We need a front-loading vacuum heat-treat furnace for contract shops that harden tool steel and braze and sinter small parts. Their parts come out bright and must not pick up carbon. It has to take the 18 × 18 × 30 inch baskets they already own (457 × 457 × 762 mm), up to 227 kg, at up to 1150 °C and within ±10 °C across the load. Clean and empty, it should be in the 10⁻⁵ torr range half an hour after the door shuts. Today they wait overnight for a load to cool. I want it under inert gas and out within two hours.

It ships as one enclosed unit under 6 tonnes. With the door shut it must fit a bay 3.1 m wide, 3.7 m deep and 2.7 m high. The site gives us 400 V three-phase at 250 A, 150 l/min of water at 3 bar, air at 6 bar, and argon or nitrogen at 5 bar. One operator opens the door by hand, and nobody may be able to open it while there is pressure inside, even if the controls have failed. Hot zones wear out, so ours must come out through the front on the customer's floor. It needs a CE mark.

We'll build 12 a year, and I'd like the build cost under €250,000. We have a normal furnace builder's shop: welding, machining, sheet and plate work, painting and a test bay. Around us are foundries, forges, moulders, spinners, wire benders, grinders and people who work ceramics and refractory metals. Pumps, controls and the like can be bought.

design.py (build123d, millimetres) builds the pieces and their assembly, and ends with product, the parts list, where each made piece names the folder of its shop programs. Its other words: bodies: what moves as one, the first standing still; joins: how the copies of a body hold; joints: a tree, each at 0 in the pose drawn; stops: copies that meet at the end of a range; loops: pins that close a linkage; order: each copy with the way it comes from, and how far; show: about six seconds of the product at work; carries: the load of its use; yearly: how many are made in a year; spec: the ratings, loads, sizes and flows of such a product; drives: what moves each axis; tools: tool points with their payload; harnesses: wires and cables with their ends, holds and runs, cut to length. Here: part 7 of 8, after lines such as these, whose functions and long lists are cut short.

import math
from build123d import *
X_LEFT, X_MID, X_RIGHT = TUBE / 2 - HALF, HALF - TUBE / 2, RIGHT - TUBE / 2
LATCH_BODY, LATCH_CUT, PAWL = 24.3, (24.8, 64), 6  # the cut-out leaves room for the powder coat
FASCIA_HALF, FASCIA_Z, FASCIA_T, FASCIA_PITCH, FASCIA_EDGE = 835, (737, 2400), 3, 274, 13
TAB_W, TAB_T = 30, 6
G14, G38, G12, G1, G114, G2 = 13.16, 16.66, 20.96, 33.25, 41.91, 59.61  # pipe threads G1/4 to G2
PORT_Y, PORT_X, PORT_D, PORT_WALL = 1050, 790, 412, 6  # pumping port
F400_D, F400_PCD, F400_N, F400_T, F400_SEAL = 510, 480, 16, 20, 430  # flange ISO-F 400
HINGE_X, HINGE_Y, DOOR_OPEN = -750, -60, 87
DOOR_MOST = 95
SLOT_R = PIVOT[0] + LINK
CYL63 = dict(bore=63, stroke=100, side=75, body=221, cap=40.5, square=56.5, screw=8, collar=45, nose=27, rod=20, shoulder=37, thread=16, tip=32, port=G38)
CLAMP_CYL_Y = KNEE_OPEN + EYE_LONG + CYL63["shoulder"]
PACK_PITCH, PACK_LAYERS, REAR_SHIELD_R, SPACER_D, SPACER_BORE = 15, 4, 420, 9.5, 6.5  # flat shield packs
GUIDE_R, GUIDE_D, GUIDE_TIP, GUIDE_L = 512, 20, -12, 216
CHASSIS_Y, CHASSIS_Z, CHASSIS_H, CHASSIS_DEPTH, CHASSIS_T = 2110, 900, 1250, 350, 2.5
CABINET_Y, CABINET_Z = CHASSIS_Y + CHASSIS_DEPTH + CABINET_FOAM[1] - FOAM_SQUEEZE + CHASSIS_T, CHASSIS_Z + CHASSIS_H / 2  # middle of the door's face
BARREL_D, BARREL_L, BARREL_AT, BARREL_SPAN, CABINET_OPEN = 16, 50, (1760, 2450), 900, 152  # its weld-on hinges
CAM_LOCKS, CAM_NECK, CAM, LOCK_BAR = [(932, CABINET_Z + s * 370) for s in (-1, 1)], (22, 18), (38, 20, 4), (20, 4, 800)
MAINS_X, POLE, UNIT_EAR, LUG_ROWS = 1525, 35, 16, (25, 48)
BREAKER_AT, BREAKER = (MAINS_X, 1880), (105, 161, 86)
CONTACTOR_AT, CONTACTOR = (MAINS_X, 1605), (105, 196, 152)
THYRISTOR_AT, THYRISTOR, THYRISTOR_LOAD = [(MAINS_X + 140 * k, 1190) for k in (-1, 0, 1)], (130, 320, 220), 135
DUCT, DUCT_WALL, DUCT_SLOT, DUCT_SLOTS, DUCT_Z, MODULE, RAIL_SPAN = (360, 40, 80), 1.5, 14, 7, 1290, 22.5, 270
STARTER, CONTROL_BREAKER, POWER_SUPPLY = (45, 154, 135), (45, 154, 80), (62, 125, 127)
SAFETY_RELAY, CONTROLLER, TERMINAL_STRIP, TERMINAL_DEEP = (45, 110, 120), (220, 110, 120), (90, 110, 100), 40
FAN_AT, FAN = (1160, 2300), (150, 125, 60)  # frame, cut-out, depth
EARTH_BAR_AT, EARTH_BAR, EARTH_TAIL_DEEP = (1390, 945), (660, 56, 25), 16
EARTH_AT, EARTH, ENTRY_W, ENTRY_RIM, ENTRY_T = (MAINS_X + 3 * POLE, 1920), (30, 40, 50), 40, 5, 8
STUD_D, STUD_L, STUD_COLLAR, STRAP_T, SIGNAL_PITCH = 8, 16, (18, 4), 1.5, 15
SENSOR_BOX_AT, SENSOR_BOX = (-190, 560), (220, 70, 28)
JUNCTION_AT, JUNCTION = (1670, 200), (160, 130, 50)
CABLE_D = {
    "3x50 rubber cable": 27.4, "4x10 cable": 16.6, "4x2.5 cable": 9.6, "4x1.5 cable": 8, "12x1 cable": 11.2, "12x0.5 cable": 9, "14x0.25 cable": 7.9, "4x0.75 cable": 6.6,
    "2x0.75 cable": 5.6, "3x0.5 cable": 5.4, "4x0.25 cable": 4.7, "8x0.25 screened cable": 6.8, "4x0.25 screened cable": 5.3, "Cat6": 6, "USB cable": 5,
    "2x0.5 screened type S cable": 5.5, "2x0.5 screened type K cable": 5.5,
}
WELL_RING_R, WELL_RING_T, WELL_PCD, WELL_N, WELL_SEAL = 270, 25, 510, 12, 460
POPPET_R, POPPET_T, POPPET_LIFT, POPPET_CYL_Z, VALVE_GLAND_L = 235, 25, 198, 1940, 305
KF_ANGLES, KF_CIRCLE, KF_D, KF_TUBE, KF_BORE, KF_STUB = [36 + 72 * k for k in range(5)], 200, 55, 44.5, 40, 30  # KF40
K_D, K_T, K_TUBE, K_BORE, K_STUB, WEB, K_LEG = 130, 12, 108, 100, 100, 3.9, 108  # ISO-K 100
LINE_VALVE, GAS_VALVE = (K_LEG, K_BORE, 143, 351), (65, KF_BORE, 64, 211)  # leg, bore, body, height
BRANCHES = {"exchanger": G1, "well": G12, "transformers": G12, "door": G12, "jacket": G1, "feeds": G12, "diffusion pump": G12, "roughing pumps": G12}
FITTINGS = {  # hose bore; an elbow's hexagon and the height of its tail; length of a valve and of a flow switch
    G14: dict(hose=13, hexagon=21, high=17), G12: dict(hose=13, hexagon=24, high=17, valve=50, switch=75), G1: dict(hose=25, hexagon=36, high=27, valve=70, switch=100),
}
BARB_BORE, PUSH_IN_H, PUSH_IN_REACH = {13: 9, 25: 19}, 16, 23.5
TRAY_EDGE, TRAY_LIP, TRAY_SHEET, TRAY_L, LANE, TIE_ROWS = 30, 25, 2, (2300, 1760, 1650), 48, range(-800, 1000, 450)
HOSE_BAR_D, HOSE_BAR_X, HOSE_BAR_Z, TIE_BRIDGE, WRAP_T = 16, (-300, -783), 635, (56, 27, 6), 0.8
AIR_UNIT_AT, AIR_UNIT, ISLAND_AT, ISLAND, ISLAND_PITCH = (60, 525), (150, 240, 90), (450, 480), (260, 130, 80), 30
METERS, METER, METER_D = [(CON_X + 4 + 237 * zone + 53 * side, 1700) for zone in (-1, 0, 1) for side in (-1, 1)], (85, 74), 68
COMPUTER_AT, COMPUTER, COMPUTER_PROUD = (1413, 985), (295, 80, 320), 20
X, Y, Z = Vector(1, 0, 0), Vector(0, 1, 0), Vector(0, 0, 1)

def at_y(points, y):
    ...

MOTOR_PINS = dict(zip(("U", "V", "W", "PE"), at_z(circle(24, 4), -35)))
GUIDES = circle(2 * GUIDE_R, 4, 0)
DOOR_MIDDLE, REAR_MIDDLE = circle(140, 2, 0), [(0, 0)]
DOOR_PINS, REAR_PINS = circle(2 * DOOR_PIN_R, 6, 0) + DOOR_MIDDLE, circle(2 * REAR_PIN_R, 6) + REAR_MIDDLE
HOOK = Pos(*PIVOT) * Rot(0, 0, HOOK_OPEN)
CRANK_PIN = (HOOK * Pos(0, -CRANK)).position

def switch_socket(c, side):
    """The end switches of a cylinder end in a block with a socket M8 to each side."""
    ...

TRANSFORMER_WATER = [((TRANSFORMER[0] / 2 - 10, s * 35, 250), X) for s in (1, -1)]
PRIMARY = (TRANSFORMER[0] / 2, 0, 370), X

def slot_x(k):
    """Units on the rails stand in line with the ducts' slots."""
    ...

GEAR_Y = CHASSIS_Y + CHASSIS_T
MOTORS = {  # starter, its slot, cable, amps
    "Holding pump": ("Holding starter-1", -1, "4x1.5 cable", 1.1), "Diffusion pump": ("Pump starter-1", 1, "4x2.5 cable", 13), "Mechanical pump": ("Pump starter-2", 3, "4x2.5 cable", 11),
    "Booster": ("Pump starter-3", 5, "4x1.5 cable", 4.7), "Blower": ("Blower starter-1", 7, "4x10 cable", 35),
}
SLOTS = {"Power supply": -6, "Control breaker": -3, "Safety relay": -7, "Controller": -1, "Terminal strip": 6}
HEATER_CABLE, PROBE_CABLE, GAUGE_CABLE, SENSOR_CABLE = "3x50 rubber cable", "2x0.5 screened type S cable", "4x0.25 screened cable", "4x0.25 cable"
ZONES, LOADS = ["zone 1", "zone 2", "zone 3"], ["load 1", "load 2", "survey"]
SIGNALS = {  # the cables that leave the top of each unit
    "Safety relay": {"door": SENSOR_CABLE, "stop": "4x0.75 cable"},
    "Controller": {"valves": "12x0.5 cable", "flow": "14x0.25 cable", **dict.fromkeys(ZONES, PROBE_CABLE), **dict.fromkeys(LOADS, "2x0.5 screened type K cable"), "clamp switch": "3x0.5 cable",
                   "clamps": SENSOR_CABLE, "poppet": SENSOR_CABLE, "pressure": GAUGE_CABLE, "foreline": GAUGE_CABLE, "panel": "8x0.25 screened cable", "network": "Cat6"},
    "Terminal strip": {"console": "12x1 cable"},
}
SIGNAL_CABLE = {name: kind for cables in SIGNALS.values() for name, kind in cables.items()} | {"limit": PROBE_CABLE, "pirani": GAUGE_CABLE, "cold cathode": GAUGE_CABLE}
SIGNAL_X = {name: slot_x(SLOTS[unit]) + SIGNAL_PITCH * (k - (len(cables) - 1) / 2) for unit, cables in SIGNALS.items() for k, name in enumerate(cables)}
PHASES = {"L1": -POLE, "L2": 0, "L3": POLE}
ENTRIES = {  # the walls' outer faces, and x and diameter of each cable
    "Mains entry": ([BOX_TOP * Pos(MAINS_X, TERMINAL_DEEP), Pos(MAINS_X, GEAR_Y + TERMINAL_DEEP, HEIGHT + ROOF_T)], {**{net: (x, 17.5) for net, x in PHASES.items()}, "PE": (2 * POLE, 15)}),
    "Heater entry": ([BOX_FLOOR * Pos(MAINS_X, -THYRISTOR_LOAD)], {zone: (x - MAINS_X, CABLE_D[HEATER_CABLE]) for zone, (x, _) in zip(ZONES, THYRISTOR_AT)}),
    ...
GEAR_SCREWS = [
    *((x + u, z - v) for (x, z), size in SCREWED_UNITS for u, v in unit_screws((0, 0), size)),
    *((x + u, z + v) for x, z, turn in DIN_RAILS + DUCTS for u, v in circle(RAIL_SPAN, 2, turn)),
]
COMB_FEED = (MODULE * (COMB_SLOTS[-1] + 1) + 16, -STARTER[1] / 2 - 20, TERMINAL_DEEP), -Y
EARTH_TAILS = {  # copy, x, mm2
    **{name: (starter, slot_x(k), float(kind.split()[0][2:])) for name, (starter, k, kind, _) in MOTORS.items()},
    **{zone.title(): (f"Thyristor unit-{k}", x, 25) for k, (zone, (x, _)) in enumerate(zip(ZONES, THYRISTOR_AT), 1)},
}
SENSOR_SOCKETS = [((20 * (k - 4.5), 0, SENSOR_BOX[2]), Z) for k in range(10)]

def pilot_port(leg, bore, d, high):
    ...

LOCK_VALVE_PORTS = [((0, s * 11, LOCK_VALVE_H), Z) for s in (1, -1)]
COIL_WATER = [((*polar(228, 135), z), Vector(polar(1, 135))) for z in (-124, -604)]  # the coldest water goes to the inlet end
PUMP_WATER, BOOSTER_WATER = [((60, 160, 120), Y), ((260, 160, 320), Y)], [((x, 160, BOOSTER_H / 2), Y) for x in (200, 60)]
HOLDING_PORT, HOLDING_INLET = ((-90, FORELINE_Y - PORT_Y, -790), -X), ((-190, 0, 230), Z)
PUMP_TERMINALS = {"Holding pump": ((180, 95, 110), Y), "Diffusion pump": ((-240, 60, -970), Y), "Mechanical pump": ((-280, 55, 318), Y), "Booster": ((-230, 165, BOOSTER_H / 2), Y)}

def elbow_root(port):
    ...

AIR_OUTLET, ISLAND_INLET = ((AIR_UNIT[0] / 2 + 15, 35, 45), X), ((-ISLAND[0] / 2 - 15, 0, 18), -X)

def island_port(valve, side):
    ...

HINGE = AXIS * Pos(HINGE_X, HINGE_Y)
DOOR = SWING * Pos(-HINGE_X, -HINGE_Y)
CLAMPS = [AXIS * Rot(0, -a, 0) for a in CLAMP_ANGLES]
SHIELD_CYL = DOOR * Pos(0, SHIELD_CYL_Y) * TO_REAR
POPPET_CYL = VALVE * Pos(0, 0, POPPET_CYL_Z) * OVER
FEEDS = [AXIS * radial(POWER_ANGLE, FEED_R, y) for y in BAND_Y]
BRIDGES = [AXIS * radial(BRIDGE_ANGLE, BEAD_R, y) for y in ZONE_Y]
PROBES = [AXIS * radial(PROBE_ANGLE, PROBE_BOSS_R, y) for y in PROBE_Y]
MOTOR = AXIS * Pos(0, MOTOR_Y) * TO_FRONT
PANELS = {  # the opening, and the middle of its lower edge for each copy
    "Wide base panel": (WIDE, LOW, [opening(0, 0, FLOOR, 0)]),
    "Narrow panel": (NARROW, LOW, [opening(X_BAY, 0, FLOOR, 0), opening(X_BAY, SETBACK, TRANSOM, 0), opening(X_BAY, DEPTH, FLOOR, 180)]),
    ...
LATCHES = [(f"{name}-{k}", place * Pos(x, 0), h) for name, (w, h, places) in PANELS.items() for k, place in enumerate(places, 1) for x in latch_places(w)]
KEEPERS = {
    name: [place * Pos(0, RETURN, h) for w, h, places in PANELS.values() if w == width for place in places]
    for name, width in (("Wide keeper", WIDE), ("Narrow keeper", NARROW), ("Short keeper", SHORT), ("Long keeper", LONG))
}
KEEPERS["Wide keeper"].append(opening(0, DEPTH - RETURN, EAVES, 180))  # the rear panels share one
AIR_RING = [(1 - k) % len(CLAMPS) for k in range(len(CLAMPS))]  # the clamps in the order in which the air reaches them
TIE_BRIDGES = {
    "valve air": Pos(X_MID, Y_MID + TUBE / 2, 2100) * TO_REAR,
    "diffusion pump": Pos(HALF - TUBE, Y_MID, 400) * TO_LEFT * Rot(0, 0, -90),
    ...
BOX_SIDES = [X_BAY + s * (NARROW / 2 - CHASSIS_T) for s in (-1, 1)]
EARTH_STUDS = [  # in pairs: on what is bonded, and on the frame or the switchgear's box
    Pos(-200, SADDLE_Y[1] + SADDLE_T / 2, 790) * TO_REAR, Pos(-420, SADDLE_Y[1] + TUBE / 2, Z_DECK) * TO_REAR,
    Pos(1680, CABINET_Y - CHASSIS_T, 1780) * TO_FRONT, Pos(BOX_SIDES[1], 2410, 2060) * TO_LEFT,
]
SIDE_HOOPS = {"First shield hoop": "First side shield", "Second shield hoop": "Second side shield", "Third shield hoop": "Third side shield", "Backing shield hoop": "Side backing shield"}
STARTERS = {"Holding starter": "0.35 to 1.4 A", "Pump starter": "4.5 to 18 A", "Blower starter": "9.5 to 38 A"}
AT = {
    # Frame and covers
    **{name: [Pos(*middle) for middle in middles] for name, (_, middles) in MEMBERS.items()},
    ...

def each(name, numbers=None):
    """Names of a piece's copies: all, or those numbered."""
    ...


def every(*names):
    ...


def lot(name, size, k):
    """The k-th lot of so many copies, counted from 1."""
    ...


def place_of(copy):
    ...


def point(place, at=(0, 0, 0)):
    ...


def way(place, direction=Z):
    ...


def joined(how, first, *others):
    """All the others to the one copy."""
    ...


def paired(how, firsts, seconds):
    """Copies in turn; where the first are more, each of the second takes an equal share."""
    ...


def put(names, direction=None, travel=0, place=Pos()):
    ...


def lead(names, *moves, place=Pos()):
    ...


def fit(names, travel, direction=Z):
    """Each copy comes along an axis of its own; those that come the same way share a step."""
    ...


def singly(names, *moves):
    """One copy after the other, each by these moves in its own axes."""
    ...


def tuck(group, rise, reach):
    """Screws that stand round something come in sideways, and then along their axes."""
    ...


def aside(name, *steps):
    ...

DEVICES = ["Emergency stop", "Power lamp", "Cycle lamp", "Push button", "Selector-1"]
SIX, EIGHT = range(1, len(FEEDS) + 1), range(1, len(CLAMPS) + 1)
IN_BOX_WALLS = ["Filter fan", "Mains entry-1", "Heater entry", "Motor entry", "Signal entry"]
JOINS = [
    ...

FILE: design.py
    ["Cabinet gasket-1", "Cabinet door-1", "glue"],
    *joined("snap", "DIN rail-1", "Power supply", "Control breaker", *STARTERS),
    *joined("snap", "DIN rail-2", *SIGNALS),
    *(["Comb bar-1", copy, "clamp"] for copy in every("Control breaker", *STARTERS)),
    *joined("snap", "Switchgear box-1", *IN_BOX_WALLS),
    *paired("snap", ["Mains entry-2", "Console entry-1"], ["Pump roof-1", "Console back-1"]),
]

DOOR_SPACERS, REAR_SPACERS = each("Shield spacer")[:PACK_LAYERS * len(DOOR_MIDDLE)], each("Shield spacer")[PACK_LAYERS * len(DOOR_MIDDLE):]
DOOR_SCREWS = lot("Cylinder screw", 4, len(CLAMPS) + 1)
ANGLE_VALVES = {  # unit, copy, lift, newtons at 6 bar less the spring
    "roughing valve": ("Line valve", 1, K_BORE / 2, 2000), "foreline valve": ("Line valve", 2, K_BORE / 2, 2000),
    "backfill valve": ("Gas valve", 1, KF_BORE / 2, 500), "vent valve": ("Gas valve", 2, KF_BORE / 2, 500),
}
VALVE_PARTS = {name: [f"{unit}-{k}", f"{unit} disc-{k}"] for name, (unit, k, _, _) in ANGLE_VALVES.items()}
LOCK_PARTS = {f"cabinet lock {k}": [f"Cabinet lock-{k}", f"Cabinet lock cam-{k}"] for k in (1, 2)}
BODIES = {
    "frame": ["Left front post-1"],
    "door": every("Door flange", "Door head", "Door baffle", "Door jacket", "Door seal", "Strike", "Upper arm", "Lower arm", "Arm gusset", "Hinge bush", "Thrust washer", "Sight tube", "KF stub-6",
                  "KF centring ring-6", *lot("KF clamp half", 2, 6), "Viewport", "Guide rod", "Door gland", "Shield cylinder", *DOOR_SCREWS, "Stem seal-1", "Stem bush-1",
                  *each("Water coupling")[2:], *each("Hose elbow")[2:], *each("Air elbow")[2:], "Bleed cock", "Door handle", "Door tie bridge"),
    "shield": every("Shield cylinder rod", "Shield stem", "Stem tip", "Stem nut", "Shield carrier", "Shield rim", "Shield ring", "Guide bush", "Door backing shield", "Door shield",
                    "Door face left", "Door face right", "Door spacer hoop", *DOOR_SPACERS, *each("Shield pin")[:len(DOOR_PINS)]),
    "poppet": every("Poppet cylinder rod", "Poppet stem", "Poppet", "Port seal-3"),
    "wheel": every("Blower shaft", "Wheel hub", "Hub plug", "Wheel disc", "Wheel shroud", "Wheel blade", "Wheel screw"),
    "cabinet door": every("Cabinet door", "Cabinet gasket", "Cabinet hinge barrel", "Cabinet lock", "Outlet filter", "Main handle", each("Ring nut")[-1], "Earth stud-3", "Earth nut-3"),
    **{name: [cam] for name, (_, cam) in LOCK_PARTS.items()},
    "hatch": every("Hatch", "Hatch handle", "Handle screw"),
    **{f"{name} disc": parts[1:] for name, parts in VALVE_PARTS.items()},
    **{f"clamp rod {k}": [f"Clamp cylinder rod-{k}", f"Rod eye-{k}", f"Knee pin-{k}"] for k in EIGHT},
    **{f"hook {k}": [f"Hook-{k}", f"Crank pin-{k}", f"Pad shim-{k}", f"Pad screw-{k}"] for k in EIGHT},
    **{f"links {k}": lot("Link", 2, k) for k in EIGHT},
}

JOINTS = [
    {"name": "door", "type": "hinge", "on": "frame", "moves": "door", "at": point(HINGE), "axis": [0, 0, -1], "range": [-DOOR_OPEN, DOOR_MOST - DOOR_OPEN], "holds_by": "hand"},
    {"name": "shield", "type": "slide", "on": "door", "moves": "shield", "at": point(SHIELD_CYL), "axis": way(SHIELD_CYL, -Z), "range": [0, CYL63["stroke"]]},
    {"name": "poppet", "type": "slide", "on": "frame", "moves": "poppet", "at": point(POPPET_CYL), "axis": [0, 0, 1], "range": [0, POPPET_LIFT]},
    {"name": "blower", "type": "hinge", "on": "frame", "moves": "wheel", "at": point(MOTOR), "axis": [0, -1, 0]},
    {"name": "cabinet door", "type": "hinge", "on": "frame", "moves": "cabinet door", "at": [*BARREL_AT, CABINET_Z], "axis": [0, 0, -1], "range": [0, CABINET_OPEN],
     "after": dict.fromkeys(LOCK_PARTS, 90), "holds_by": "hand"},
    *({"name": name, "type": "hinge", "on": "cabinet door", "moves": name, "at": point(place_of(cam)), "axis": [0, 1, 0], "range": [0, 90], "holds_by": [lock, cam]} for name, (lock, cam) in LOCK_PARTS.items()),
    {"name": "hatch", "type": "slide", "on": "frame", "moves": "hatch", "at": point(AT["Hatch"][0]), "axis": [0, 0, 1], "range": [0, 40], "loose": True},
    *({"name": name, "type": "slide", "on": "frame", "moves": f"{name} disc", "at": point(AT[unit][k - 1]), "axis": [0, 0, 1], "range": [0, lift]} for name, (unit, k, lift, _) in ANGLE_VALVES.items()),
    *(joint for k, c in enumerate(CLAMPS, 1) for joint in (
        {"name": f"clamp {k}", "type": "slide", "on": "frame", "moves": f"clamp rod {k}", "at": point(c, (SLOT_R, CLAMP_CYL_Y, 0)), "axis": [0, -1, 0], "range": [0, CYL63["stroke"]]},
        {"name": f"hook {k}", "type": "hinge", "on": "frame", "moves": f"hook {k}", "at": point(c * HOOK), "axis": way(c)},
        {"name": f"links {k}", "type": "hinge", "on": f"hook {k}", "moves": f"links {k}", "at": point(c, CRANK_PIN), "axis": way(c)},
    )),
]


def pack(spacers, hoop, layers, direction, travel, place=Pos()):
    """Spacers and shields in turn."""
    n = len(spacers) // len(layers)
    return [step for k, layer in enumerate(layers) for names in ([*spacers[n * k:n * (k + 1)], f"{hoop}-{k + 1}"], layer) for step in put(names, direction, travel, place)]


def clamp_steps(k):
    links = lot("Link", 2, k)
    return sum([
        put([f"Clamp cylinder-{k}", f"Clamp cylinder rod-{k}"], Y, 90), fit(lot("Cylinder screw", 4, k), 250), put(f"Rod eye-{k}", -Y, 250),
        aside(f"hook {k}", put(f"Hook-{k}"), fit([f"Crank pin-{k}", f"Pad shim-{k}", f"Pad screw-{k}"], 120), fit(links[0], 30, -Z), fit(links[1], 30)),
        put(f"@hook {k}", -Y, 200), singly([f"Pivot pin-{k}", f"Knee pin-{k}"], 100 * Z, -200 * Y),
    ], [])


def feedthrough_steps(k):
    """Rod and conductor are screwed together on the bench, and go in from above."""
    below = ((f"Feed seal-{len(FEEDS) + k}", 130), (f"Feed sleeve-{k}", 130), (f"Power tube-{k}", 30), (f"Power rod-{k}", 240))
    bench = aside(f"feedthrough {k}", put(f"Conductor-{k}"), fit(f"Feed baffle-{k}", 230), *(fit(copy, travel, -Z) for copy, travel in below))
    return bench + put(f"@feedthrough {k}", Z, 650, FEEDS[0])


def panel_steps(name, k):
    """The latches go in low and are pushed up; the panel is set on its pegs and swung shut."""
    cover, place = f"{name}-{k}", AT[name][k - 1]
    latches = [f"Latch-{n}" for n, latch in enumerate(LATCHES, 1) if latch[0] == cover]
    lean = math.degrees(math.asin(60 / PANELS[name][1]))
    step = lead(cover, (0, 0, 12), (0, -40, 0), place=place)[0]
    return [{**step, "turn": {"at": point(place), "axis": way(place, X), "angle": round(lean, 1)}}, *lead(latches, (0, 0, -PAWL - 0.5), (0, -60, 0), place=place)]


ORDER = sum([
    # Frame, welded from the front wall backward
    put("Left front post"), put(["Wide rail-1", "Wide rail-2", "Lintel"], X, 100), put("Right front post", X, 100),
    put(["Narrow rail-1", "Narrow rail-2"], X, 100), put("Short post", X, 100), put("Short side rail", Y, 100), put(["Bus post", *each("Post")[:2]], Y, 100),
    put(lot("Long side rail", 9, 1), Y, 100), put(each("Post")[2:5], Y, 100), put(lot("Long side rail", 9, 2), Y, 100), put(each("Post")[5:], Y, 100),
    put([*each("Wide rail")[2:], *each("Narrow rail")[2:], "Saddle rail", "Wide roof rail", "Narrow roof rail"], Z, 100),
    fit(["Foot plate", "Post pad", "Post cap"], 40, -Z), put("Fork guide", -Z, 20), put("Sill", -Y, 40), put("Deck", Z, 40),
    singly(["Holding tray", "Pump tray"], 20 * Z, 1100 * X), singly("Transformer tray", 20 * Z, -1100 * Y), singly(list(KEEPERS), -60 * Y), singly("Peg", -60 * Y),
    fit(["Upright tray", "Long tray", "Cable tray-1", "Tie bridge"], 40), put("Hose bar", Y, 40),
    put("Partition", -Y, 50), put(["Service plate", "Switchgear box"], Y, 400), put(["Upper filler", "Lower filler", "Lock bar"], Y, 50),
    fit(["Main coupling-3", "Earth terminal", *each("Earth stud")[1::2]], 40),
    put("Stand leg", Z, 50), put("Stand bar", Z, 50), put("Stand tie", Z, 80), put("Levelling screw", -Z, 40),
    # Water and air, while the frame is still empty
    put("Water manifold", -Y, 100), fit(each("Service screw")[4:], 40), fit(["Manifold plug", "Water valve", "Main valve", "Flow switch", "Main flow switch", "Main elbow-3", "Argon regulator"], 40),
    fit(["Air unit", "Sensor box"], 120), fit("Valve island", 60), lead(each("Gear screw")[len(GEAR_SCREWS):], -120 * Y, -30 * Z, 2200 * X),
    # Chamber: the inner vessel is welded and leak-tested before the jacket closes it
    aside("chamber",
          put("Motor well"), put("Exchanger ring", -Y, 200), put("Well ring-1", -Y, 50), put("Rear head", Y, 550), put("Shell", -Y, 250),
          put("Front flange", -Y, 50), put("Jacket baffle", Y, 1500), put("Hearth socket", Z, 60), fit(["Slide rail", "Wall lug"], 60, -Z),
          put("Jacket", Y, 2000), put("Rear jacket", Y, 550),
          put(["Well jacket", "Pipe sleeve"], Y, 250), put("Well ring-2", Y, 50), put("Port tube", X, 120), put("Port flange", X, 50),
          put("Lug pad", Z, 60), fit(["Fascia tab", "Feed boss", "Probe boss", "Jack boss", "Lifting lug", *each("Water coupling")[:2], *each("Main coupling")[:2]], 60),
          put("Saddle", -Z, 200), put("Saddle sole", -Z, 30), fit("Earth stud-1", 40),
          put("Hinge plate", -X, 150), put("Hinge block", -Y, 50), fit("Cheek", 60, X), fit("Cylinder plate", 100, X),
          fit([*each("Hose elbow")[:2], *each("Main elbow")[:2]], 30), fit("Door switch", 60), *(clamp_steps(k) for k in reversed(EIGHT)), singly(["Air tee", *each("Air elbow")[:2]], 12 * Z, 80 * X, -300 * Z)),
    lead("@chamber", (0, 0, 35), (0, -2100, 0)), lead("Saddle bolt", 135 * Z, -1700 * Y), fit("Saddle nut", 40), lead(lot("Earth nut", 2, 1), 30 * Y, 70 * Z, -1000 * X),
    # Blower and exchanger go in through the door's opening
    aside("motor", put("Motor plate"), put(["Blower motor", "Blower shaft"], Y, 130),
          tuck(each("Motor bolt"), 40, 100)),
    put("@motor", -Y, 2100), fit(each("Well bolt")[:-WELL_N], 60),
    aside("exchanger", put("Rear tube sheet"), put("Finned tube", -Y, 30), put("Front tube sheet", -Y, 30),
          put("Front header", -Y, 30), put("Rear header", Y, 30), put("Cooling pipe", Y, 30)),
    put("@exchanger", -Y, 2000), fit("Exchanger bolt", 300), fit("Collar seal", 100),
    *(aside(f"seal collar {k}", put(f"Seal collar-{k}"), fit(f"Pipe seal-{k}", 20)) + put(f"@seal collar {k}", Y, 100) for k in (1, 2)), fit(["Gland nut", "Pipe elbow"], 100),
    put("Plenum ring", -Y, 1400), aside("bulkhead", put("Bulkhead"), put("Inlet ring", -Y, 30)), put("@bulkhead", -Y, 1400), fit("Bulkhead screw", 40),
    aside("wheel", put("Wheel disc"), put(["Wheel hub", "Wheel blade"], Y, 30), put("Wheel shroud", Y, 150), put("Hub plug", -Y, 150)),
    put("@wheel", -Y, 1500), fit("Wheel screw", 180),
    aside("well cover", put("Well cover"), put("Well seal", -Y, 20), fit("Motor feedthrough", 60)), put("@well cover", Y, 500), fit(each("Well bolt")[-WELL_N:], 60),
    # Hot zone, built on the bench
    aside("hot zone",
          put("Inner drum"), put("Back plate", Y, 30), put("Front ring", -Y, 30),
          pack(REAR_SPACERS, "Rear spacer hoop", every("Rear backing shield", "Rear shield"), -Y, 1100), fit(each("Shield pin")[len(DOOR_PINS):], 90),
          *(put(copy, -Y, 1100) for hoop, shield in reversed(SIDE_HOOPS.items()) for copy in every(shield, hoop)[::-1]),
          fit(["Nozzle", *each("Support sleeve")[:-len(BRIDGES)]], 60, -Z), put("Nozzle wire", Y, 900), put("Post slot cover", -Z, 100),
          aside("outer drum", put("Outer drum"), put("Drum mouth", Y, 100), fit(["Runner", "Cover guide"], 30), put(["Power slot cover", "Probe slot cover"], -Y, 950)),
          put("@outer drum", Y, 1100), *(put(band, -Y, 1000) for band in each("Heater band")[::-1]), singly(each("Bridge clamp")[::-1], 3 * Z, -1000 * Y),
          fit(each("Support sleeve")[-len(BRIDGES):], 90, -Z), fit(["Bridge", "Support bead"], 30, -Z), fit(["Support pin", "Heater bolt"], 120), [{**put("Bolt wire")[0], "in_place": "threaded"}]),
    put("@hot zone", -Y, 1400), fit("Ring screw", 60),
    singly(lot("Terminal plate", 6, 1)[::-1], 3 * Z, -1000 * Y), fit(lot("Feed seal", 6, 1), 110), *(feedthrough_steps(k) for k in SIX),
    fit("Feed ring", 170), fit("Feed screw", 150), fit("Feed elbow", 20), singly(lot("Terminal plate", 6, 2), -60 * Z, -1000 * Y), singly("Heater nut", 60 * Z, 1000 * Y),
    lead("Thermocouple", way(PROBES[0], 353 * Z), (-TAB_W / 2, 0, TAB_W / 2), -1000 * Y), singly("Load jack", 105 * Z, -300 * Y), singly("Survey jack", 125 * Z, -300 * Y), lead(["Middle hearth post", "Side hearth post"], 370 * Z, -1000 * Y),
    lead("Hearth beam", (0, 0, 40), (0, -1100, 0)),
    # Heater supply and services
    *(lead(unit, (0, 0, 5), (0, -1100, 0)) for unit in each("Transformer")[::-1]), *(tuck(lot("Foot bolt", 4, k), 30, 80) for k in (1, 2, 3)),
    lead("Bus support", 10 * X, 1900 * Y), lead("Bus support screw", 60 * X, 1900 * Y),
    lead(["Bus bar", "Third bus bar"], way(FEEDS[0], 30 * Z), (0, 0, 2000)), fit(["Bus nut washer", "Bus bolt washer"], 40), fit("Bus nut", 40), fit("Bus bolt", 120),
    lead("Wire duct-3", 40 * X, 400 * Y), fit(["Main breaker", "Heater contactor", "Earth bar", "DIN rail", *lot("Wire duct", 2, 1)], 400),
    fit(each("Gear screw")[12:20], 400), fit(each("Gear screw")[20:len(GEAR_SCREWS)], 240),
    singly([*STARTERS, *SLOTS], 400 * Z), lead("Comb bar", 14 * Z, 400 * Y), fit("Thyristor unit", 400), fit(each("Gear screw")[:12], 240),
    fit(IN_BOX_WALLS[1:], 70), lead("Filter fan", -70 * Z, -30 * Y, -330 * Z, 400 * Y),
    lead("Holding pump", (0, 0, 5), (0, -500, 0)), fit(each("Service screw")[:4], 230),
    # Pumps, then the poppet valve with the diffusion pump under it
    lead("Mechanical pump", (0, 0, 5), (1050, 0, 0)), fit(each("Foot bolt")[12:], 60), fit("Booster seal", 30), lead("Booster", (0, 0, 150), (1000, 0, 0)),
    tuck(each("Booster bolt"), 36, 170), fit("Centring ring-1", 30),
    aside("riser", put("Riser"), fit("Weld flange", 30), put("Foreline pipe", -Y, 80), fit("Pipe bellows-2", 30)),
    put("@riser", Z, 1500), fit("Centring ring-2", 30), put(VALVE_PARTS["roughing valve"], Z, 1100), fit(["Centring ring-3", "Centring ring-4", "Port seal-1"], 30),
    aside("high-vacuum valve",
          put("Valve body"), put("Valve seat", -Z, 30), put("Lid ring", Z, 30), put("Valve neck", -X, 150), put("Neck flange", -X, 30),
          put("Roughing pipe", Y, 30), fit(["Pipe bellows-1", "Lid seal", "Port seal-2"], 30),
          aside("valve top",
                put("Valve lid"), put(["Valve gland", *each("KF stub")[:5]], Z, 220), fit(["Stem seal-2", "Stem bush-2"], 50),
                put(["Poppet cylinder", "Poppet cylinder rod"], Z, 320), tuck(each("Poppet cylinder screw"), 30, 400), fit("Poppet stem", 100), put("Poppet", -Z, 50), fit("Port seal-3", 30)),
          put("@valve top", Z, 550), fit("Lid bolt", 60),
          put("Diffusion pump", -Z, 50), tuck(lot("Port bolt", F400_N, 2), 50, 60), fit("Centring ring-5", 20), lead(VALVE_PARTS["foreline valve"], (0, 0, 10), (250, 0, 0))),
    lead("@high-vacuum valve", -10 * Y, 100 * X, 2300 * Z), tuck(lot("Port bolt", F400_N, 1), 130, 60), singly("Claw clamp", 60 * X),
    fit([*each("KF centring ring")[:5], "Pirani gauge", "Relief valve", "Cold cathode gauge"], 30), put(VALVE_PARTS["backfill valve"], Z, 30), put(VALVE_PARTS["vent valve"], Z, 30),
    fit(each("KF clamp half")[:10], 50, Y), fit(["Pressure transmitter", "Door lock valve", "Foreline gauge", "Main elbow-4", "Poppet air elbow", "Exhaust pipe"], 30),
    # Fascia and door
    aside("fascia", put("Fascia"), put("Clamp guard", -Y, 30), fit(["Hose bulkhead", "Grommet-1", "Selector-2", *lot("Ring nut", 3, 1)], 60)), put("@fascia", -Y, 200), fit("Fascia screw", 30),
    put(["Thrust seat", "Thrust washer"], Z, 50),
    aside("door",
          put("Door flange"), put("Door head", -Y, 30, DOOR), fit("Guide rod", 250), put("Door baffle", -Y, 350, DOOR), put("Door jacket", -Y, 350, DOOR),
          put(["Door gland", "Sight tube", "Door handle", "Strike", "Upper arm", "Lower arm"], -Y, 150, DOOR), put("Arm gusset", -Y, 150, DOOR),
          fit(["KF stub-6", "Door tie bridge", *each("Water coupling")[2:]], 60), fit(["Hinge bush", "Stem seal-1", "Stem bush-1", "Door seal"], 50),
          fit([*each("Hose elbow")[2:], "Bleed cock", "KF centring ring-6", "Viewport"], 40), fit(lot("KF clamp half", 2, 6), 50, Y),
          put(["Shield cylinder", "Shield cylinder rod"], -Y, 200, DOOR), tuck(DOOR_SCREWS, 30, 60), fit(each("Air elbow")[2:], 20),
          aside("shield stem", put("Shield stem"), fit("Stem tip", 20)), put("@shield stem", Y, 450, DOOR),
          aside("carrier", put("Shield carrier"), put("Shield rim", Y, 30, DOOR), put("Shield ring", Y, 30, DOOR),
                *(put(copy, Vector(at) / GUIDE_R, 40, DOOR) for copy, at in zip(each("Guide bush"), at_y(GUIDES, 0)))),
          put("@carrier", Y, 80, DOOR), fit("Stem nut", 80),
          pack(DOOR_SPACERS, "Door spacer hoop", ["Door backing shield", *each("Door shield"), ["Door face left", "Door face right"]], Y, 80, DOOR),
          fit(each("Shield pin")[:len(DOOR_PINS)], 90)),
    put("@door", X, 300, DOOR), fit("Hinge pin", 130), fit(["Stop pin", "Door buffer"], 70), fit("Hinge set screw", 40),
    # Covers and console
    *(panel_steps(name, k) for name in list(PANELS)[:-2] for k in range(1, len(AT[name]) + 1)),
    aside("pump roof", put("Pump roof"), put("Cable tray-2", -Z, 30)), put("@pump roof", Z, 60), put("Roof", Z, 30), fit(["Roof screw", "Mains entry-2"], 30),
    aside("hatch", put("Hatch"), put("Hatch handle", Z, 30), fit("Handle screw", 30)), lead("@hatch", (0, 0, 30), (0, -500, 0)),
    aside("console", put("Console floor"), fit("Console side", 50, -X), put("Console top", Z, 50), put("Console back", Y, 30), fit("Console entry", 30)),
    put("@console", -Y, 700), fit(each("Stand screw")[:4], 30), lead("Cord bush", -80 * Z, -300 * Y),
    lead(["Computer", "Console terminals"], (0, 0, 40), (0, -400, 0)), fit("Computer screw", 120),
    aside("console panel",
          put("Console panel"), *(put([f"Meter-{k}", f"Meter dial-{k}"], -Y, 70) for k in range(1, len(METERS) + 1)),
          *(put(unit, -Y, 180) for unit in (["Vacuum readout", "Readout window"], ["Limit controller", "Limit window"], ["Monitor", "Screen"], ["Scanner holder", "Scanner"], DEVICES)),
          fit(["Monitor screw", "Meter nut", *each("Ring nut")[3:-1]], 60), put(["Readout clip", "Limit clip"], Y, 180)),
    put("@console panel", -Y, 220), fit("Console screw", 30), put("Shelf", -Z, 80), fit(each("Stand screw")[4:], 30), put(["Keyboard", "Mouse"], Z, 50),
    # The cabinet's door and the tall panels go on once all is wired
    aside("cabinet door",
          put("Cabinet door"), *(put([f"Cabinet hinge barrel-{k}", f"Cabinet hinge pintle-{k}"], X, 30) for k in (1, 2)), fit(["Earth stud-3", "Earth nut-3"], 40), put("Cabinet gasket", -Y, 40),
          fit(["Outlet filter", "Main handle", each("Ring nut")[-1], "Cabinet lock"], 40), fit("Cabinet lock cam", 40, -Z)),
    lead("Earth nut-4", -40 * X, 100 * Y),
    [{**lead("@cabinet door", 9 * X, 60 * Y)[0], "turn": {"at": point(AT["Lock bar"][0], LOCK_BAR[0] * X), "axis": [0, 0, 1], "angle": 2}}],  # its hinges are welded with it shut
    *(panel_steps(name, k) for name in list(PANELS)[-2:] for k in range(1, len(AT[name]) + 1)),
], [])

ALL_CLAMPS = [f"clamp {k}" for k in EIGHT]


# ======== Hoses and cables. A line is what is laid and its stations: an end, ties and points on the way, and an end.

HOSE, MAIN_HOSE = {"kind": "black EPDM push-on water hose 13", "d": 19}, {"kind": "black EPDM push-on water hose 25", "d": 35}
ARGON_HOSE, VACUUM_HOSE = {"kind": "blue NBR push-on gas hose 25", "d": 35}, {"kind": "wire-wound PVC vacuum hose 25", "d": 33}
AIR_TUBE, AIR_MAIN = {"kind": "black PU hose 8x6", "d": 8}, {"kind": "blue PU hose 12x9", "d": 12}
LAST_ON_DOOR, LAST_IN_CONSOLE = (each(name)[-1] for name in ("Hinge set screw", "Computer screw"))
PLUG_L = {"screw": 2, "ferrule": 5, "pluggable": 10, "ring": 11, "USB-C": 20, "RJ45": 22, "barrel": 24, "M8": 30, "D-sub": 34, "M12": 40, "M40": 90}


def end(copy, at, out, by="fitting", **more):
    return {"on": copy, "by": by, "at": point(place_of(copy), at), "out": way(place_of(copy), out), **more}


def barb(copy, root, out, hose):
    """A hose's end; it is given in the barb's bore, 2.9 off the wall."""
    return end(copy, Vector(root) + Y * (BARB_BORE[hose] - 5.8) / 2, out)


def later(node):
    """It is plugged or tied once the door hangs."""
    return {**node, "after": LAST_ON_DOOR}


def tie(copy, at, along, up):
    """The bundle lies on the copy at that point, on the side up."""
    return {"tie": copy, "at": point(place_of(copy), at), "along": way(place_of(copy), along), "up": way(place_of(copy), up)}


def clear_of(node, by):
    """The point so far behind an end's plug; a hold's own place."""
    return Vector(node["at"]) + (Vector(node["out"]) * (PLUG_L.get(node["by"].split()[0], 0) + by) if "out" in node else Vector())


def course(d, start, *onward):
    """A run's length in even bends through its points, and the points that lead the fitter round the wide ones. It leaves its ends straight."""
    *between, stop = onward
    first, last = (clear_of(node, 1.5 * d) for node in (start, stop))
    points = [first, *map(Vector, between), last]
    ways = [Vector(start.get("out") or start["along"]), *((b - a).normalized() for a, b in zip(points, points[2:])), -Vector(stop["out"]) if "out" in stop else Vector(stop["along"])]
    length, led = sum(1.5 * d for node in (start, stop) if "out" in node), []
    for p, q, u, v in zip(points, points[1:], ways, ways[1:]):
        turn = u.get_angle(q - p) + v.get_angle(q - p)
        handle = (q - p).length / 3 / math.cos(math.radians(turn) / 4) ** 2
        bend = Edge.make_bezier(p, p + handle * u, q - handle * v, q)
        length += bend.length + 0.5 * (turn > 1)
        led += [*(bend @ part for part in (0.25, 0.5, 0.75) if turn > 120), q]
    return math.ceil(round(length, 1)), [[round(c) for c in p] for p in led[:-1]]


def dressed_course(d, start, *onward):
    """The length of wires that are bent by hand, and their points; they go square round a unit to an end on its far side."""
    *between, stop = onward
    before, last = Vector(between[-1]) if between else clear_of(start, 0), clear_of(stop, 20)
    beyond = (last - before).dot(Vector(stop.get("out", (0, 0, 0))))
    between += [point(Pos(before), Vector(stop["out"]) * beyond), point(Pos(last))] if beyond > 0 else []
    points = [clear_of(start, 0), clear_of(start, 2 * d), *between, clear_of(stop, 2 * d), clear_of(stop, 0)]
    return math.ceil(sum(map(math.dist, points, points[1:])) + 0.5), [list(p) for p in between]


def across(sizes):
    """The size of one line, or of several in their spiral wrap."""
    return max(sum(sorted(sizes)[-2:]), 1.2 * math.hypot(*sizes)) + 2 * WRAP_T if len(sizes) > 1 else sizes[0]


def harness(name, *lines, wires=(), after="Exhaust pipe-1"):
    """Lines share the holds that they have in common. A number among the stations is the length of a run that moves or hangs.
    Lines without a cable all start at one end, and are the ways of the single wires (net, end, end, mm2, colour, amps)."""
    nodes, runs, bundles, cables, ways = [], {}, {}, [], {}
    label = lambda node: f"{'end' if 'out' in node else 'hold'} {nodes.index(node) + 1}"
    for stock, *stations in lines:
        fixed = [k for k, station in enumerate(stations) if isinstance(station, dict)]
        nodes += [stations[k] for k in fixed if stations[k] not in nodes]
        ways[label(stations[-1])] = passed = {(label(stations[a]), label(stations[b])): stations[a + 1:b] for a, b in zip(fixed, fixed[1:])}
        runs |= passed
        if stock:
            cables.append({**stock, "from": label(stations[0]), "to": label(stations[-1])})
            for run in passed:
                bundles.setdefault(run, []).append(stock["d"])
    taken, singles = [], []
    for net, *ends, mm2, colour, amps in wires:
        a, b = map(label, ends)
        taken += [a, b]
        singles.append([net, f"{a}.{taken.count(a)}", f"{b}.{taken.count(b)}", f"{mm2:g} mm2 flex {colour}", amps])
        for run in set(ways.get(a, ())) ^ set(ways.get(b, ())):
            bundles.setdefault(run, []).append(2.3 * mm2 ** 0.41)
    placed, laid = {label(node): dict(node) for node in nodes}, []
    for key, node in placed.items():
        if "up" in node:
            thickest = max(across(sizes) for run, sizes in bundles.items() if key in run)
            node["at"] = point(Pos(*node["at"]), Vector(node.pop("up")) * (thickest / 2 + 0.3))
    ducts = {key: node.pop("in") for key, node in placed.items() if "in" in node}
    for (a, b), between in runs.items():
        length, led = (dressed_course if wires else course)(max(bundles[a, b]), placed[a], *(p for p in between if not isinstance(p, int)), placed[b])
        run = {"via": [a, next((n for n in between if isinstance(n, int)), length), *led, b]}
        if a in ducts and b in ducts:
            run["in"] = ducts[b]
        elif a not in ducts and b not in ducts and len(bundles[a, b]) > (2 if wires else 1):
            run["cover"] = "spiral"
        laid.append(run | ({"dressed": True} if wires else {}))
    return {"name": name, "after": after, "ends": {key: node for key, node in placed.items() if "out" in node},
            "holds": {key: node for key, node in placed.items() if "out" not in node}, "runs": laid, "cables": cables, "wires": singles}


def jumpers(name, stock, ends, **when):
    """Short lines that join the ends in pairs."""
    return [harness(f"{name} link {k}", (stock, a, b), **when) for k, (a, b) in enumerate(zip(ends[::2], ends[1::2]), 1)]


def lane(copy, number, *rows):
    return [tie(copy, (LANE * number, TIE_ROWS[row], TRAY_SHEET), Y, Z) for row in rows]


def overhead(number, first, last):
    """Up the right-hand tray from its row first, and forward under the roof to the row last."""
    return lane("Upright tray-2", number, *range(first, 4)) + lane("Long tray-2", number, *range(last + 1))


def on_bridge(name):
    copy = every("Tie bridge", "Door tie bridge")[list(TIE_BRIDGES).index(name)]
    return tie(copy, (0, 0, TIE_BRIDGE[1] + TIE_BRIDGE[2] / 2), X, Z)


def up_the_bar(level_side, upright_side=None, *heights):
    """Each line has its own side of the bar, along the level part and up the upright."""
    on_bar = lambda x, z, along, side: tie("Hose bar-1", Vector(x, 0, z) + side * HOSE_BAR_D / 2, along, side)
    return [on_bar(x, HOSE_BAR_Z, -X, level_side) for x in (HOSE_BAR_X[0] - 60, HOSE_BAR_X[1] + 170)] + [on_bar(HOSE_BAR_X[1], z, Z, upright_side) for z in heights]


def branch_end(name, kind, *pieces):
    port = BRANCHES[name]
    return barb(f"{pieces[port == G1]}-{[n for n in BRANCHES if BRANCHES[n] == port].index(name) + 1}", (0, 0, FITTINGS[port][kind]), Z, FITTINGS[port]["hose"])


def elbow(copy, port=G12):
    return barb(copy, elbow_root(port), X, FITTINGS[port]["hose"])


def union(k, side):
    """The outer (1) or inner (-1) barb of a union in the fascia."""
    return later(barb(f"Hose bulkhead-{k}", (0, 0, 16 * side - 4), side * Z, 13))


def tube_end(copy, side=1):
    return end(copy, (side * PUSH_IN_REACH, 0, PUSH_IN_H), side * X)


def on_cylinder(cylinder, fitting):
    return {**tube_end(fitting), "on": cylinder, "drawn": fitting}


def island(valve, side=0):
    return end("Valve island-1", *island_port(ISLAND_VALVES.index(valve), side))


def pilot(unit, k):
    return end(f"{unit}-{k}", *pilot_port(*(LINE_VALVE if unit == "Line valve" else GAS_VALVE)))


def cable(kind, *nets, amps=0.1):
    """Its cores are numbered as the pins at both ends; None is a pin that stays free."""
    cores = [[net, str(k), str(k), *(("green-yellow", 0) if net == "PE" else ("black", amps))] for k, net in enumerate(nets, 1) if net]
    return {"kind": kind, "d": CABLE_D[kind], **({"cores": cores} if cores else {"amps": amps})}


def loom(name, mm2, amps, nets, *stations, **when):
    """Wires that go the same way."""
    return harness(name, (None, *stations), wires=[(net, stations[0], stations[-1], mm2, "green-yellow" if net == "PE" else "600 V black", amps) for net in nets], **when)


def terminals(copy, at, out, row, pitch, by="ferrule"):
    return end(copy, at, out, by, row=way(place_of(copy), row), pitch=pitch)


def lug(copy, size, side, x, deep):
    """A power terminal in the top (1) or bottom (-1) of a unit on the plate."""
    return terminals(copy, (x, side * (UNIT_EAR - size[1] / 2), deep), -side * Y, X, 30, "screw")


def rail_end(copy, size, side, x=0, deep=TERMINAL_DEEP, row=X, pitch=5, by="ferrule"):
    return terminals(copy, (x, -side * size[1] / 2, deep), -side * Y, row, pitch, by)


def entry(copy, name, outward=1):
    x, _ = ENTRIES[copy.rpartition("-")[0]][1][name]
    return {"by": copy, "at": point(place_of(copy), (x, 0, -CHASSIS_T)), "along": way(place_of(copy), outward * Z)}


def through(copy, outward=1):
    return {"by": copy, "at": point(place_of(copy), (0, 0, -FASCIA_T / 2)), "along": way(place_of(copy), outward * Z)}


def in_duct(k, slot, along):
    copy = f"Wire duct-{k}"
    return {"in": copy, "at": point(place_of(copy), (MODULE * slot, 0, TERMINAL_DEEP)), "along": way(place_of(copy), along * X)}


def signal(name, *nets, amps=0.1, outward=1):
    """A control cable from its unit up through the top of the box."""
    unit = next(unit for unit, cables in SIGNALS.items() if name in cables)
    start = rail_end(f"{unit}-1", CONTROLLER, 1, SIGNAL_X[name] - slot_x(SLOTS[unit]), row=Z, pitch=3.5, by="ferrule" if nets else "RJ45")
    return cable(SIGNAL_CABLE[name], *nets, amps=amps), start, entry("Signal entry-1", name, outward)

def signal_from(name, nets, *stations):
    stock, *inside = signal(name, *nets, outward=-1)
    return stock, *stations, *inside[::-1]


def motor_line(name, *stations):
    starter, _, kind, amps = MOTORS[name]
    last = [terminals(f"{name}-1", *PUMP_TERMINALS[name], X, 10)] if name in PUMP_TERMINALS else []
    return cable(kind, *(f"{name} {phase}" for phase in "UVW"), "PE", amps=amps), rail_end(starter, STARTER, -1, pitch=10), entry("Motor entry-1", name), *stations, *last


def heater_line(k, zone):
    rows = (1, 2) if zone == ZONES[-1] else (1, 2, 3)
    return (cable(HEATER_CABLE, f"{zone} U", "PE", f"{zone} V", amps=100), lug(f"Thyristor unit-{k}", THYRISTOR, -1, 0, THYRISTOR_LOAD), entry("Heater entry-1", zone),
            on_bridge("heater cables"), *lane("Cable tray-1", 2 - k, *rows), terminals(f"Transformer-{k}", *PRIMARY, Y, 25, "screw"))


def into_console(name):
    inlet = entry("Console entry-1", name)
    return on_bridge("transom"), point(Pos(*inlet["at"]), (0, 95, 40)), inlet


def junction(x, pitch=5):
    return terminals("Console terminals-1", (x, JUNCTION[1] / 2 - UNIT_EAR, 35), Y, X, pitch)


def behind(copy, deep, x=0, y=0, pitch=4, by="ferrule"):
    """The terminals on the back of a panel device."""
    return terminals(copy, (x, y, -deep), -Z, X, pitch, by)


def computer_socket(x, by):
    return end("Computer-1", (x, COMPUTER[2] - COMPUTER_PROUD, 0), Y, by, row=[1, 0, 0])


def mount(copy, at, along, up=Y):
    """A stick-on tie mount on a sheet."""
    return {"by": "tape", "on": copy, "at": list(at), "along": list(along), "up": list(up)}


def sensor_plug(copy, at, out, size="M8"):
    return end(copy, at, out, f"{size} 4", keyed="a numbered sleeve")


def end_switch(copy, c, side):
    return sensor_plug(copy, *switch_socket(c, side))


def on_stud(k, out):
    return end(f"Earth stud-{k}", (0, 0, STUD_COLLAR[1]), out, "ring M8", row=way(EARTH_STUDS[k - 1]))


def earth_tail(name, unit, x, mm2):
    """From the earth bar to the terminal on which the outgoing cable's earth core ends."""
    terminal = rail_end(unit, STARTER, -1, deep=EARTH_TAIL_DEEP) if name in MOTORS else lug(unit, THYRISTOR, -1, 0, EARTH_TAIL_DEEP)
    return loom(f"{name} earth", mm2, 0, ["PE"], lug("Earth bar-1", EARTH_BAR, 1, x - EARTH_BAR_AT[0], EARTH_TAIL_DEEP), terminal)


def control(net, a, b, mm2=0.5, amps=0.2):
    return net, a, b, mm2, "white" if net.endswith("0V") else "blue", amps


def fed(a, b, **size):
    return [control(net, a, b, **size) for net in ("+24V", "0V")]


PILOT_WAYS = {"foreline valve": [(1100, 1700, 1500)]}
ISLAND_VALVES = ["shield", "clamps", "poppet", *ANGLE_VALVES]
SUPPLY = {name: branch_end(name, "valve", "Water valve", "Main valve") for name in BRANCHES}
DRAIN = {name: branch_end(name, "switch", "Flow switch", "Main flow switch") for name in BRANCHES}
COILS = [end(copy, *port) for copy in each("Transformer")[::-1] for port in TRANSFORMER_WATER]
FEED_CHAIN = [elbow(copy, G14) for k in range(len(FEEDS), 0, -1) for copy in lot("Feed elbow", 2, k)[::1 if k % 2 else -1]]
PUMP_CHAIN = [end(copy, *port) for copy, ports in (("Mechanical pump-1", PUMP_WATER), ("Booster-1", BOOSTER_WATER)) for port in ports]
RING_FITTINGS = [every("Air tee", "Air elbow-1", "Air elbow-2")[side::2] for side in (0, 1)]
RING_ENDS = [[node for k, fitting in zip(AIR_RING, line) for node in (on_cylinder(f"Clamp cylinder-{k + 1}", fitting), tube_end(fitting, -1))] for line in RING_FITTINGS]
DOOR_LOCK = [end(copy, *port) for copy in each("Door lock valve") for port in LOCK_VALVE_PORTS]  # in and out of each, in series
BESIDE = (HOSE["d"] + 1) / 2 / LANE  # two hoses share a lane, side by side
OVER_HINGE = [*lane("Long tray-1", -1, 1, 2, 3), *up_the_bar(Z, X, 1060, 1480), through("Grommet-1"), 450, later(on_bridge("door"))]
TO_SWITCHGEAR = [*overhead(0, 0, 0), (560, 1860, 2270), (X_MID, 2000, 2280)]

HOSES = [
    harness("Jacket supply", (MAIN_HOSE, SUPPLY["jacket"], *lane("Long tray-1", -2, 0, 1, 2, 3), (230, 330, 540), elbow("Main elbow-1", G1))),
    harness("Jacket return", (MAIN_HOSE, DRAIN["jacket"], *overhead(-2, 1, 0), elbow("Main elbow-2", G1))),
    harness("Exchanger supply", (MAIN_HOSE, SUPPLY["exchanger"], elbow("Pipe elbow-1", G1))),
    harness("Exchanger return", (MAIN_HOSE, DRAIN["exchanger"], *lane("Upright tray-1", 0, 1, 2), elbow("Pipe elbow-2", G1))),
    harness("Well supply", (HOSE, SUPPLY["well"], *lane("Upright tray-1", 1, 1), elbow("Hose elbow-1"))),
    harness("Well return", (HOSE, DRAIN["well"], *lane("Upright tray-1", 2, 1, 2), elbow("Hose elbow-2"))),
    harness("Transformer supply", (HOSE, SUPPLY["transformers"], *lane("Long tray-1", 2 + BESIDE, 1, 2), COILS[0])),
    harness("Transformer return", (HOSE, DRAIN["transformers"], *lane("Long tray-1", 2 - BESIDE, 1, 2, 3), COILS[-1])),
    *jumpers("Transformer water", HOSE, COILS[1:-1]),
    harness("Feed supply", (HOSE, SUPPLY["feeds"], *overhead(-1 - BESIDE, 1, 2), FEED_CHAIN[0])),
    harness("Feed return", (HOSE, DRAIN["feeds"], *overhead(-1 + BESIDE, 1, 3), FEED_CHAIN[-1])),
    *jumpers("Feed water", HOSE, FEED_CHAIN[1:-1]),
    harness("Diffusion pump water", *((HOSE, side["diffusion pump"], on_bridge("diffusion pump"), (940, 1350, 560), end("Diffusion pump-1", *port)) for side, port in zip((SUPPLY, DRAIN), COIL_WATER))),
    harness("Pump water", *((HOSE, side["roughing pumps"], on_bridge("roughing pumps"), port) for side, port in zip((SUPPLY, DRAIN), PUMP_CHAIN[::3]))),
    *jumpers("Pump water", HOSE, PUMP_CHAIN[1:-1]),
    harness("Door supply", (HOSE, SUPPLY["door"], *lane("Long tray-1", 1, 1, 2, 3), *up_the_bar(Y), (-725, 140, 800), union(2, -1))),
    harness("Door return", (HOSE, DRAIN["door"], *lane("Long tray-1", 0, 1, 2, 3), *up_the_bar(-Z, Y, 1060, 1480, 1900), (-720, 120, 2130), union(1, -1))),
    harness("Door services",
            *((AIR_TUBE, island("shield", side), *OVER_HINGE, later(on_cylinder("Shield cylinder-1", f"Air elbow-{side + 3}"))) for side in (0, 1)),
            (cable(SENSOR_CABLE, "+24V", "shield back", "0V", "shield shut"), sensor_plug("Sensor box-1", *SENSOR_SOCKETS[-1]), *OVER_HINGE, later(end_switch("Shield cylinder-1", CYL63, -1)))),
    harness("Upper door hose", (HOSE, union(1, 1), 550, (-800, -125, 2145), point(DOOR, (-570, -175, 460)), elbow("Hose elbow-3")), after=LAST_ON_DOOR),
    harness("Lower door hose", (HOSE, union(2, 1), 745, (-738, -146, 893), point(DOOR, (-340, -75, -760)), elbow("Hose elbow-4")), after=LAST_ON_DOOR),
    harness("Argon", (ARGON_HOSE, elbow("Main elbow-3", G1), *overhead(1, 1, 1), elbow("Main elbow-4", G1))),
    harness("Holding line", (VACUUM_HOSE, end("Holding pump-1", *HOLDING_INLET), on_bridge("holding pump"), (1030, 1150, 480), end("Diffusion pump-1", *HOLDING_PORT))),
    harness("Air supply", (AIR_MAIN, end("Air unit-1", *AIR_OUTLET), end("Valve island-1", *ISLAND_INLET))),
    harness("Air",
            signal_from("valves", [*ISLAND_VALVES, "unclamp", "0V"], end("Valve island-1", (ISLAND[0] / 2, 0, 18), X, "D-sub 15", row=[0, 0, 1]), *TO_SWITCHGEAR),
            signal_from("flow", ["+24V", "0V", *(f"{name} flow" for name in BRANCHES), "air pressure", "shield back", "shield shut"],
                        terminals("Sensor box-1", (SENSOR_BOX[0] / 2, 0, 15), X, Y, 3.5), (60, 2300, 640), *TO_SWITCHGEAR),
            (AIR_TUBE, island("clamps", 1), *overhead(0, 0, 3), RING_ENDS[1][0]),
            (AIR_TUBE, island("clamps", 0), *overhead(0, 0, 0), on_bridge("valve air"), DOOR_LOCK[0]),
            (AIR_TUBE, DOOR_LOCK[1], (1185, PORT_Y, 1985), DOOR_LOCK[2]),  # between vent valve and poppet cylinder
            (AIR_TUBE, DOOR_LOCK[3], (X_MID, 1250, 2230), *lane("Long tray-2", 0, 2, 3), RING_ENDS[0][0]),
            *((AIR_TUBE, island("poppet", side), *overhead(0, 0, 0), on_bridge("valve air"), on_cylinder("Poppet cylinder-1", f"Poppet air elbow-{side + 1}")) for side in (0, 1)),
            *((AIR_TUBE, island(name), *overhead(0, 0, 0), on_bridge("valve air"), *PILOT_WAYS.get(name, ()), pilot(unit, k)) for name, (unit, k, _, _) in ANGLE_VALVES.items())),
    *jumpers("Clamp opening", AIR_TUBE, RING_ENDS[0][1:-1], after="Air elbow-2"),
    *jumpers("Clamp closing", AIR_TUBE, RING_ENDS[1][1:-1], after="Air elbow-2"),
]

# Power. Each zone lies between two phases; (phase, row of the contactor's lugs) for its two terminals.
ZONE_PHASES = [(("L1", 0), ("L2", 0)), (("L1", 1), ("L3", 0)), (("L2", 1), ("L3", 1))]
SITE = {net: (end("Mains entry-2", (x, 0, 3), -Z, "open"), entry("Mains entry-1", net, -1)) for net, (x, _) in ENTRIES["Mains entry"][1].items()}
POWER = [
    *(loom(f"Mains {net}", 150, 205, [f"mains {net}"], *SITE[net], lug("Main breaker-1", BREAKER, 1, x, LUG_ROWS[0]), after="Mains entry-2") for net, x in PHASES.items()),
    loom("Mains earth", 95, 0, ["PE"], *SITE["PE"], end("Earth terminal-1", (0, -EARTH[1] / 2, LUG_ROWS[0]), -Y, "screw"), after="Mains entry-2"),
    loom("Chamber bond", 25, 0, ["PE"], on_stud(1, -X), point(EARTH_STUDS[1], (20, -90, 15)), on_stud(2, -Y), after="Saddle nut-4"),
    loom("Earth link", 50, 0, ["PE"], end("Earth terminal-1", (0, EARTH[1] / 2, LUG_ROWS[0]), Y, "screw"), (EARTH_AT[0], GEAR_Y + LUG_ROWS[0], 1820),
         *(mount("Switchgear box-1", (BOX_SIDES[1], GEAR_Y + THYRISTOR[2] + 30, z), -Z, -X) for z in (1500, 1130)), (1710, GEAR_Y + 150, EARTH_BAR_AT[1]),
         end("Earth bar-1", (1710 - EARTH_BAR_AT[0], 0, EARTH_BAR[2]), Z, "screw")),
    *(earth_tail(name, *tail) for name, tail in EARTH_TAILS.items()),
    {
        "name": "Door bond", "after": "@cabinet door", "ends": {"door": on_stud(3, Y), "box": on_stud(4, -X)},
        "runs": [["box", 320, (1690, 2385, 1920), "door"]], "wires": [["PE", "box.1", "door.1", "6 mm2 flex green-yellow"]],
    },
    *(loom(f"Contactor {net}", 120, 173, [net], lug("Main breaker-1", BREAKER, -1, x, LUG_ROWS[0]), lug("Heater contactor-1", CONTACTOR, 1, x, LUG_ROWS[0])) for net, x in PHASES.items()),
    *(loom(f"Zone {k} {net}", 50, 100, [f"heater {net}"], lug("Heater contactor-1", CONTACTOR, -1, PHASES[net], LUG_ROWS[row]), lug(f"Thyristor unit-{k}", THYRISTOR, 1, x, LUG_ROWS[row]))
      for k, phases in enumerate(ZONE_PHASES, 1) for (net, row), x in zip(phases, (-POLE, POLE))),
    loom("Starter feed", 25, 66, PHASES, lug("Main breaker-1", BREAKER, -1, 0, LUG_ROWS[1]), (1440, GEAR_Y + 55, 1730), mount("Switchgear box-1", (1303, GEAR_Y, 1450), -Z),
         terminals("Comb bar-1", *COMB_FEED, Z, 16, "screw"), after="Comb bar-1"),  # a short tap: the starters' breakers limit its load
    loom("Control feed", 1.5, 0.8, [f"control {net}" for net in PHASES], rail_end("Control breaker-1", CONTROL_BREAKER, -1, pitch=15),
         *(point(AT[unit][0], (0, 125, TERMINAL_DEEP)) for unit in ("Control breaker", "Power supply")), rail_end("Power supply-1", POWER_SUPPLY, -1, pitch=10)),
    harness("Heater cables", *(heater_line(k, zone) for k, zone in enumerate(ZONES, 1))),
    harness("Front pump cables", motor_line("Diffusion pump", *map(on_bridge, ("pump cables", "middle post"))), motor_line("Holding pump", *map(on_bridge, ("pump cables", "middle post", "front post")))),
    *(harness(f"{name} cable", motor_line(name)) for name in ("Mechanical pump", "Booster")),
    harness("Blower cable", motor_line("Blower", (X_MID, 2290, 800), *lane("Upright tray-2", 2, 1), (480, 2280, 1400), (250, 2250, 1510), end("Motor feedthrough-1", (0, 0, 40), Z, "M40 4", row=[1, 0, 0]))),
    {
        "name": "Blower leads", "after": "@motor",
        "ends": {"motor": end("Blower motor-1", (120, 0, -590), -Z, "lead", row=[0, 0, 1], pitch=8),
                 "pins": end("Motor feedthrough-1", (0, 0, -35), -Z, "solder", pins={name: point(AT["Motor feedthrough"][0], at) for name, at in MOTOR_PINS.items()})},
        "runs": [{"via": ["motor", 290, *(point(MOTOR, at) for at in ((100, 60, -635), (30, 80, -610))), "pins"], "cover": "braid"}],
        "wires": [*([f"Blower {name}", f"motor.{k}", f"pins.{name}", "10 mm2 PTFE flex black", 35] for k, name in enumerate("UVW", 1)), ["PE", "motor.4", "pins.PE", "10 mm2 PTFE flex green-yellow"]],
    },
]

# Control wires in the ducts, from the terminal strip
STRIP, PLC, SAFETY = (rail_end(f"{unit}-1", CONTROLLER, -1, pitch=pitch) for unit, pitch in (("Terminal strip", 3), ("Controller", 3.5), ("Safety relay", 3.5)))
SOURCE, COIL = rail_end("Power supply-1", POWER_SUPPLY, 1, pitch=10), terminals("Heater contactor-1", (-CONTACTOR[0] / 2, 0, 95), -X, Y, 10)
STARTER_COILS = {name: rail_end(starter, STARTER, 1, deep=60) for name, (starter, *_) in MOTORS.items()}
FIRING = [terminals(copy, (0, -100, THYRISTOR[2]), Z, X, 5) for copy in each("Thyristor unit")]
FAN_LEADS = terminals("Filter fan-1", (50, 50, -FAN[2]), -Z, X, 5)
UPPER_DUCT = [STRIP, in_duct(2, SLOTS["Terminal strip"], -1)["at"], *(in_duct(2, slot, -1) for slot in (SLOTS["Terminal strip"] - 1, SLOTS["Controller"], SLOTS["Safety relay"]))]
LOWER_DUCT = [*UPPER_DUCT, *(in_duct(3, s * DUCT_SLOTS, 1)["at"] for s in (-1, 1)), in_duct(1, SLOTS["Power supply"], 1)]
OVER_STARTERS = [in_duct(1, slot, 1) for _, slot, _, _ in MOTORS.values()]
BEFORE_THYRISTORS = [{"at": [x - 50, GEAR_Y + THYRISTOR[2] + 45, DUCT_Z], "along": [1, 0, 0]} for x, _ in THYRISTOR_AT[:-1]]
TO_THYRISTORS = [*LOWER_DUCT, *OVER_STARTERS, *((slot_x(DUCT_SLOTS) + 40, GEAR_Y + deep, DUCT_Z) for deep in (90, 220))]
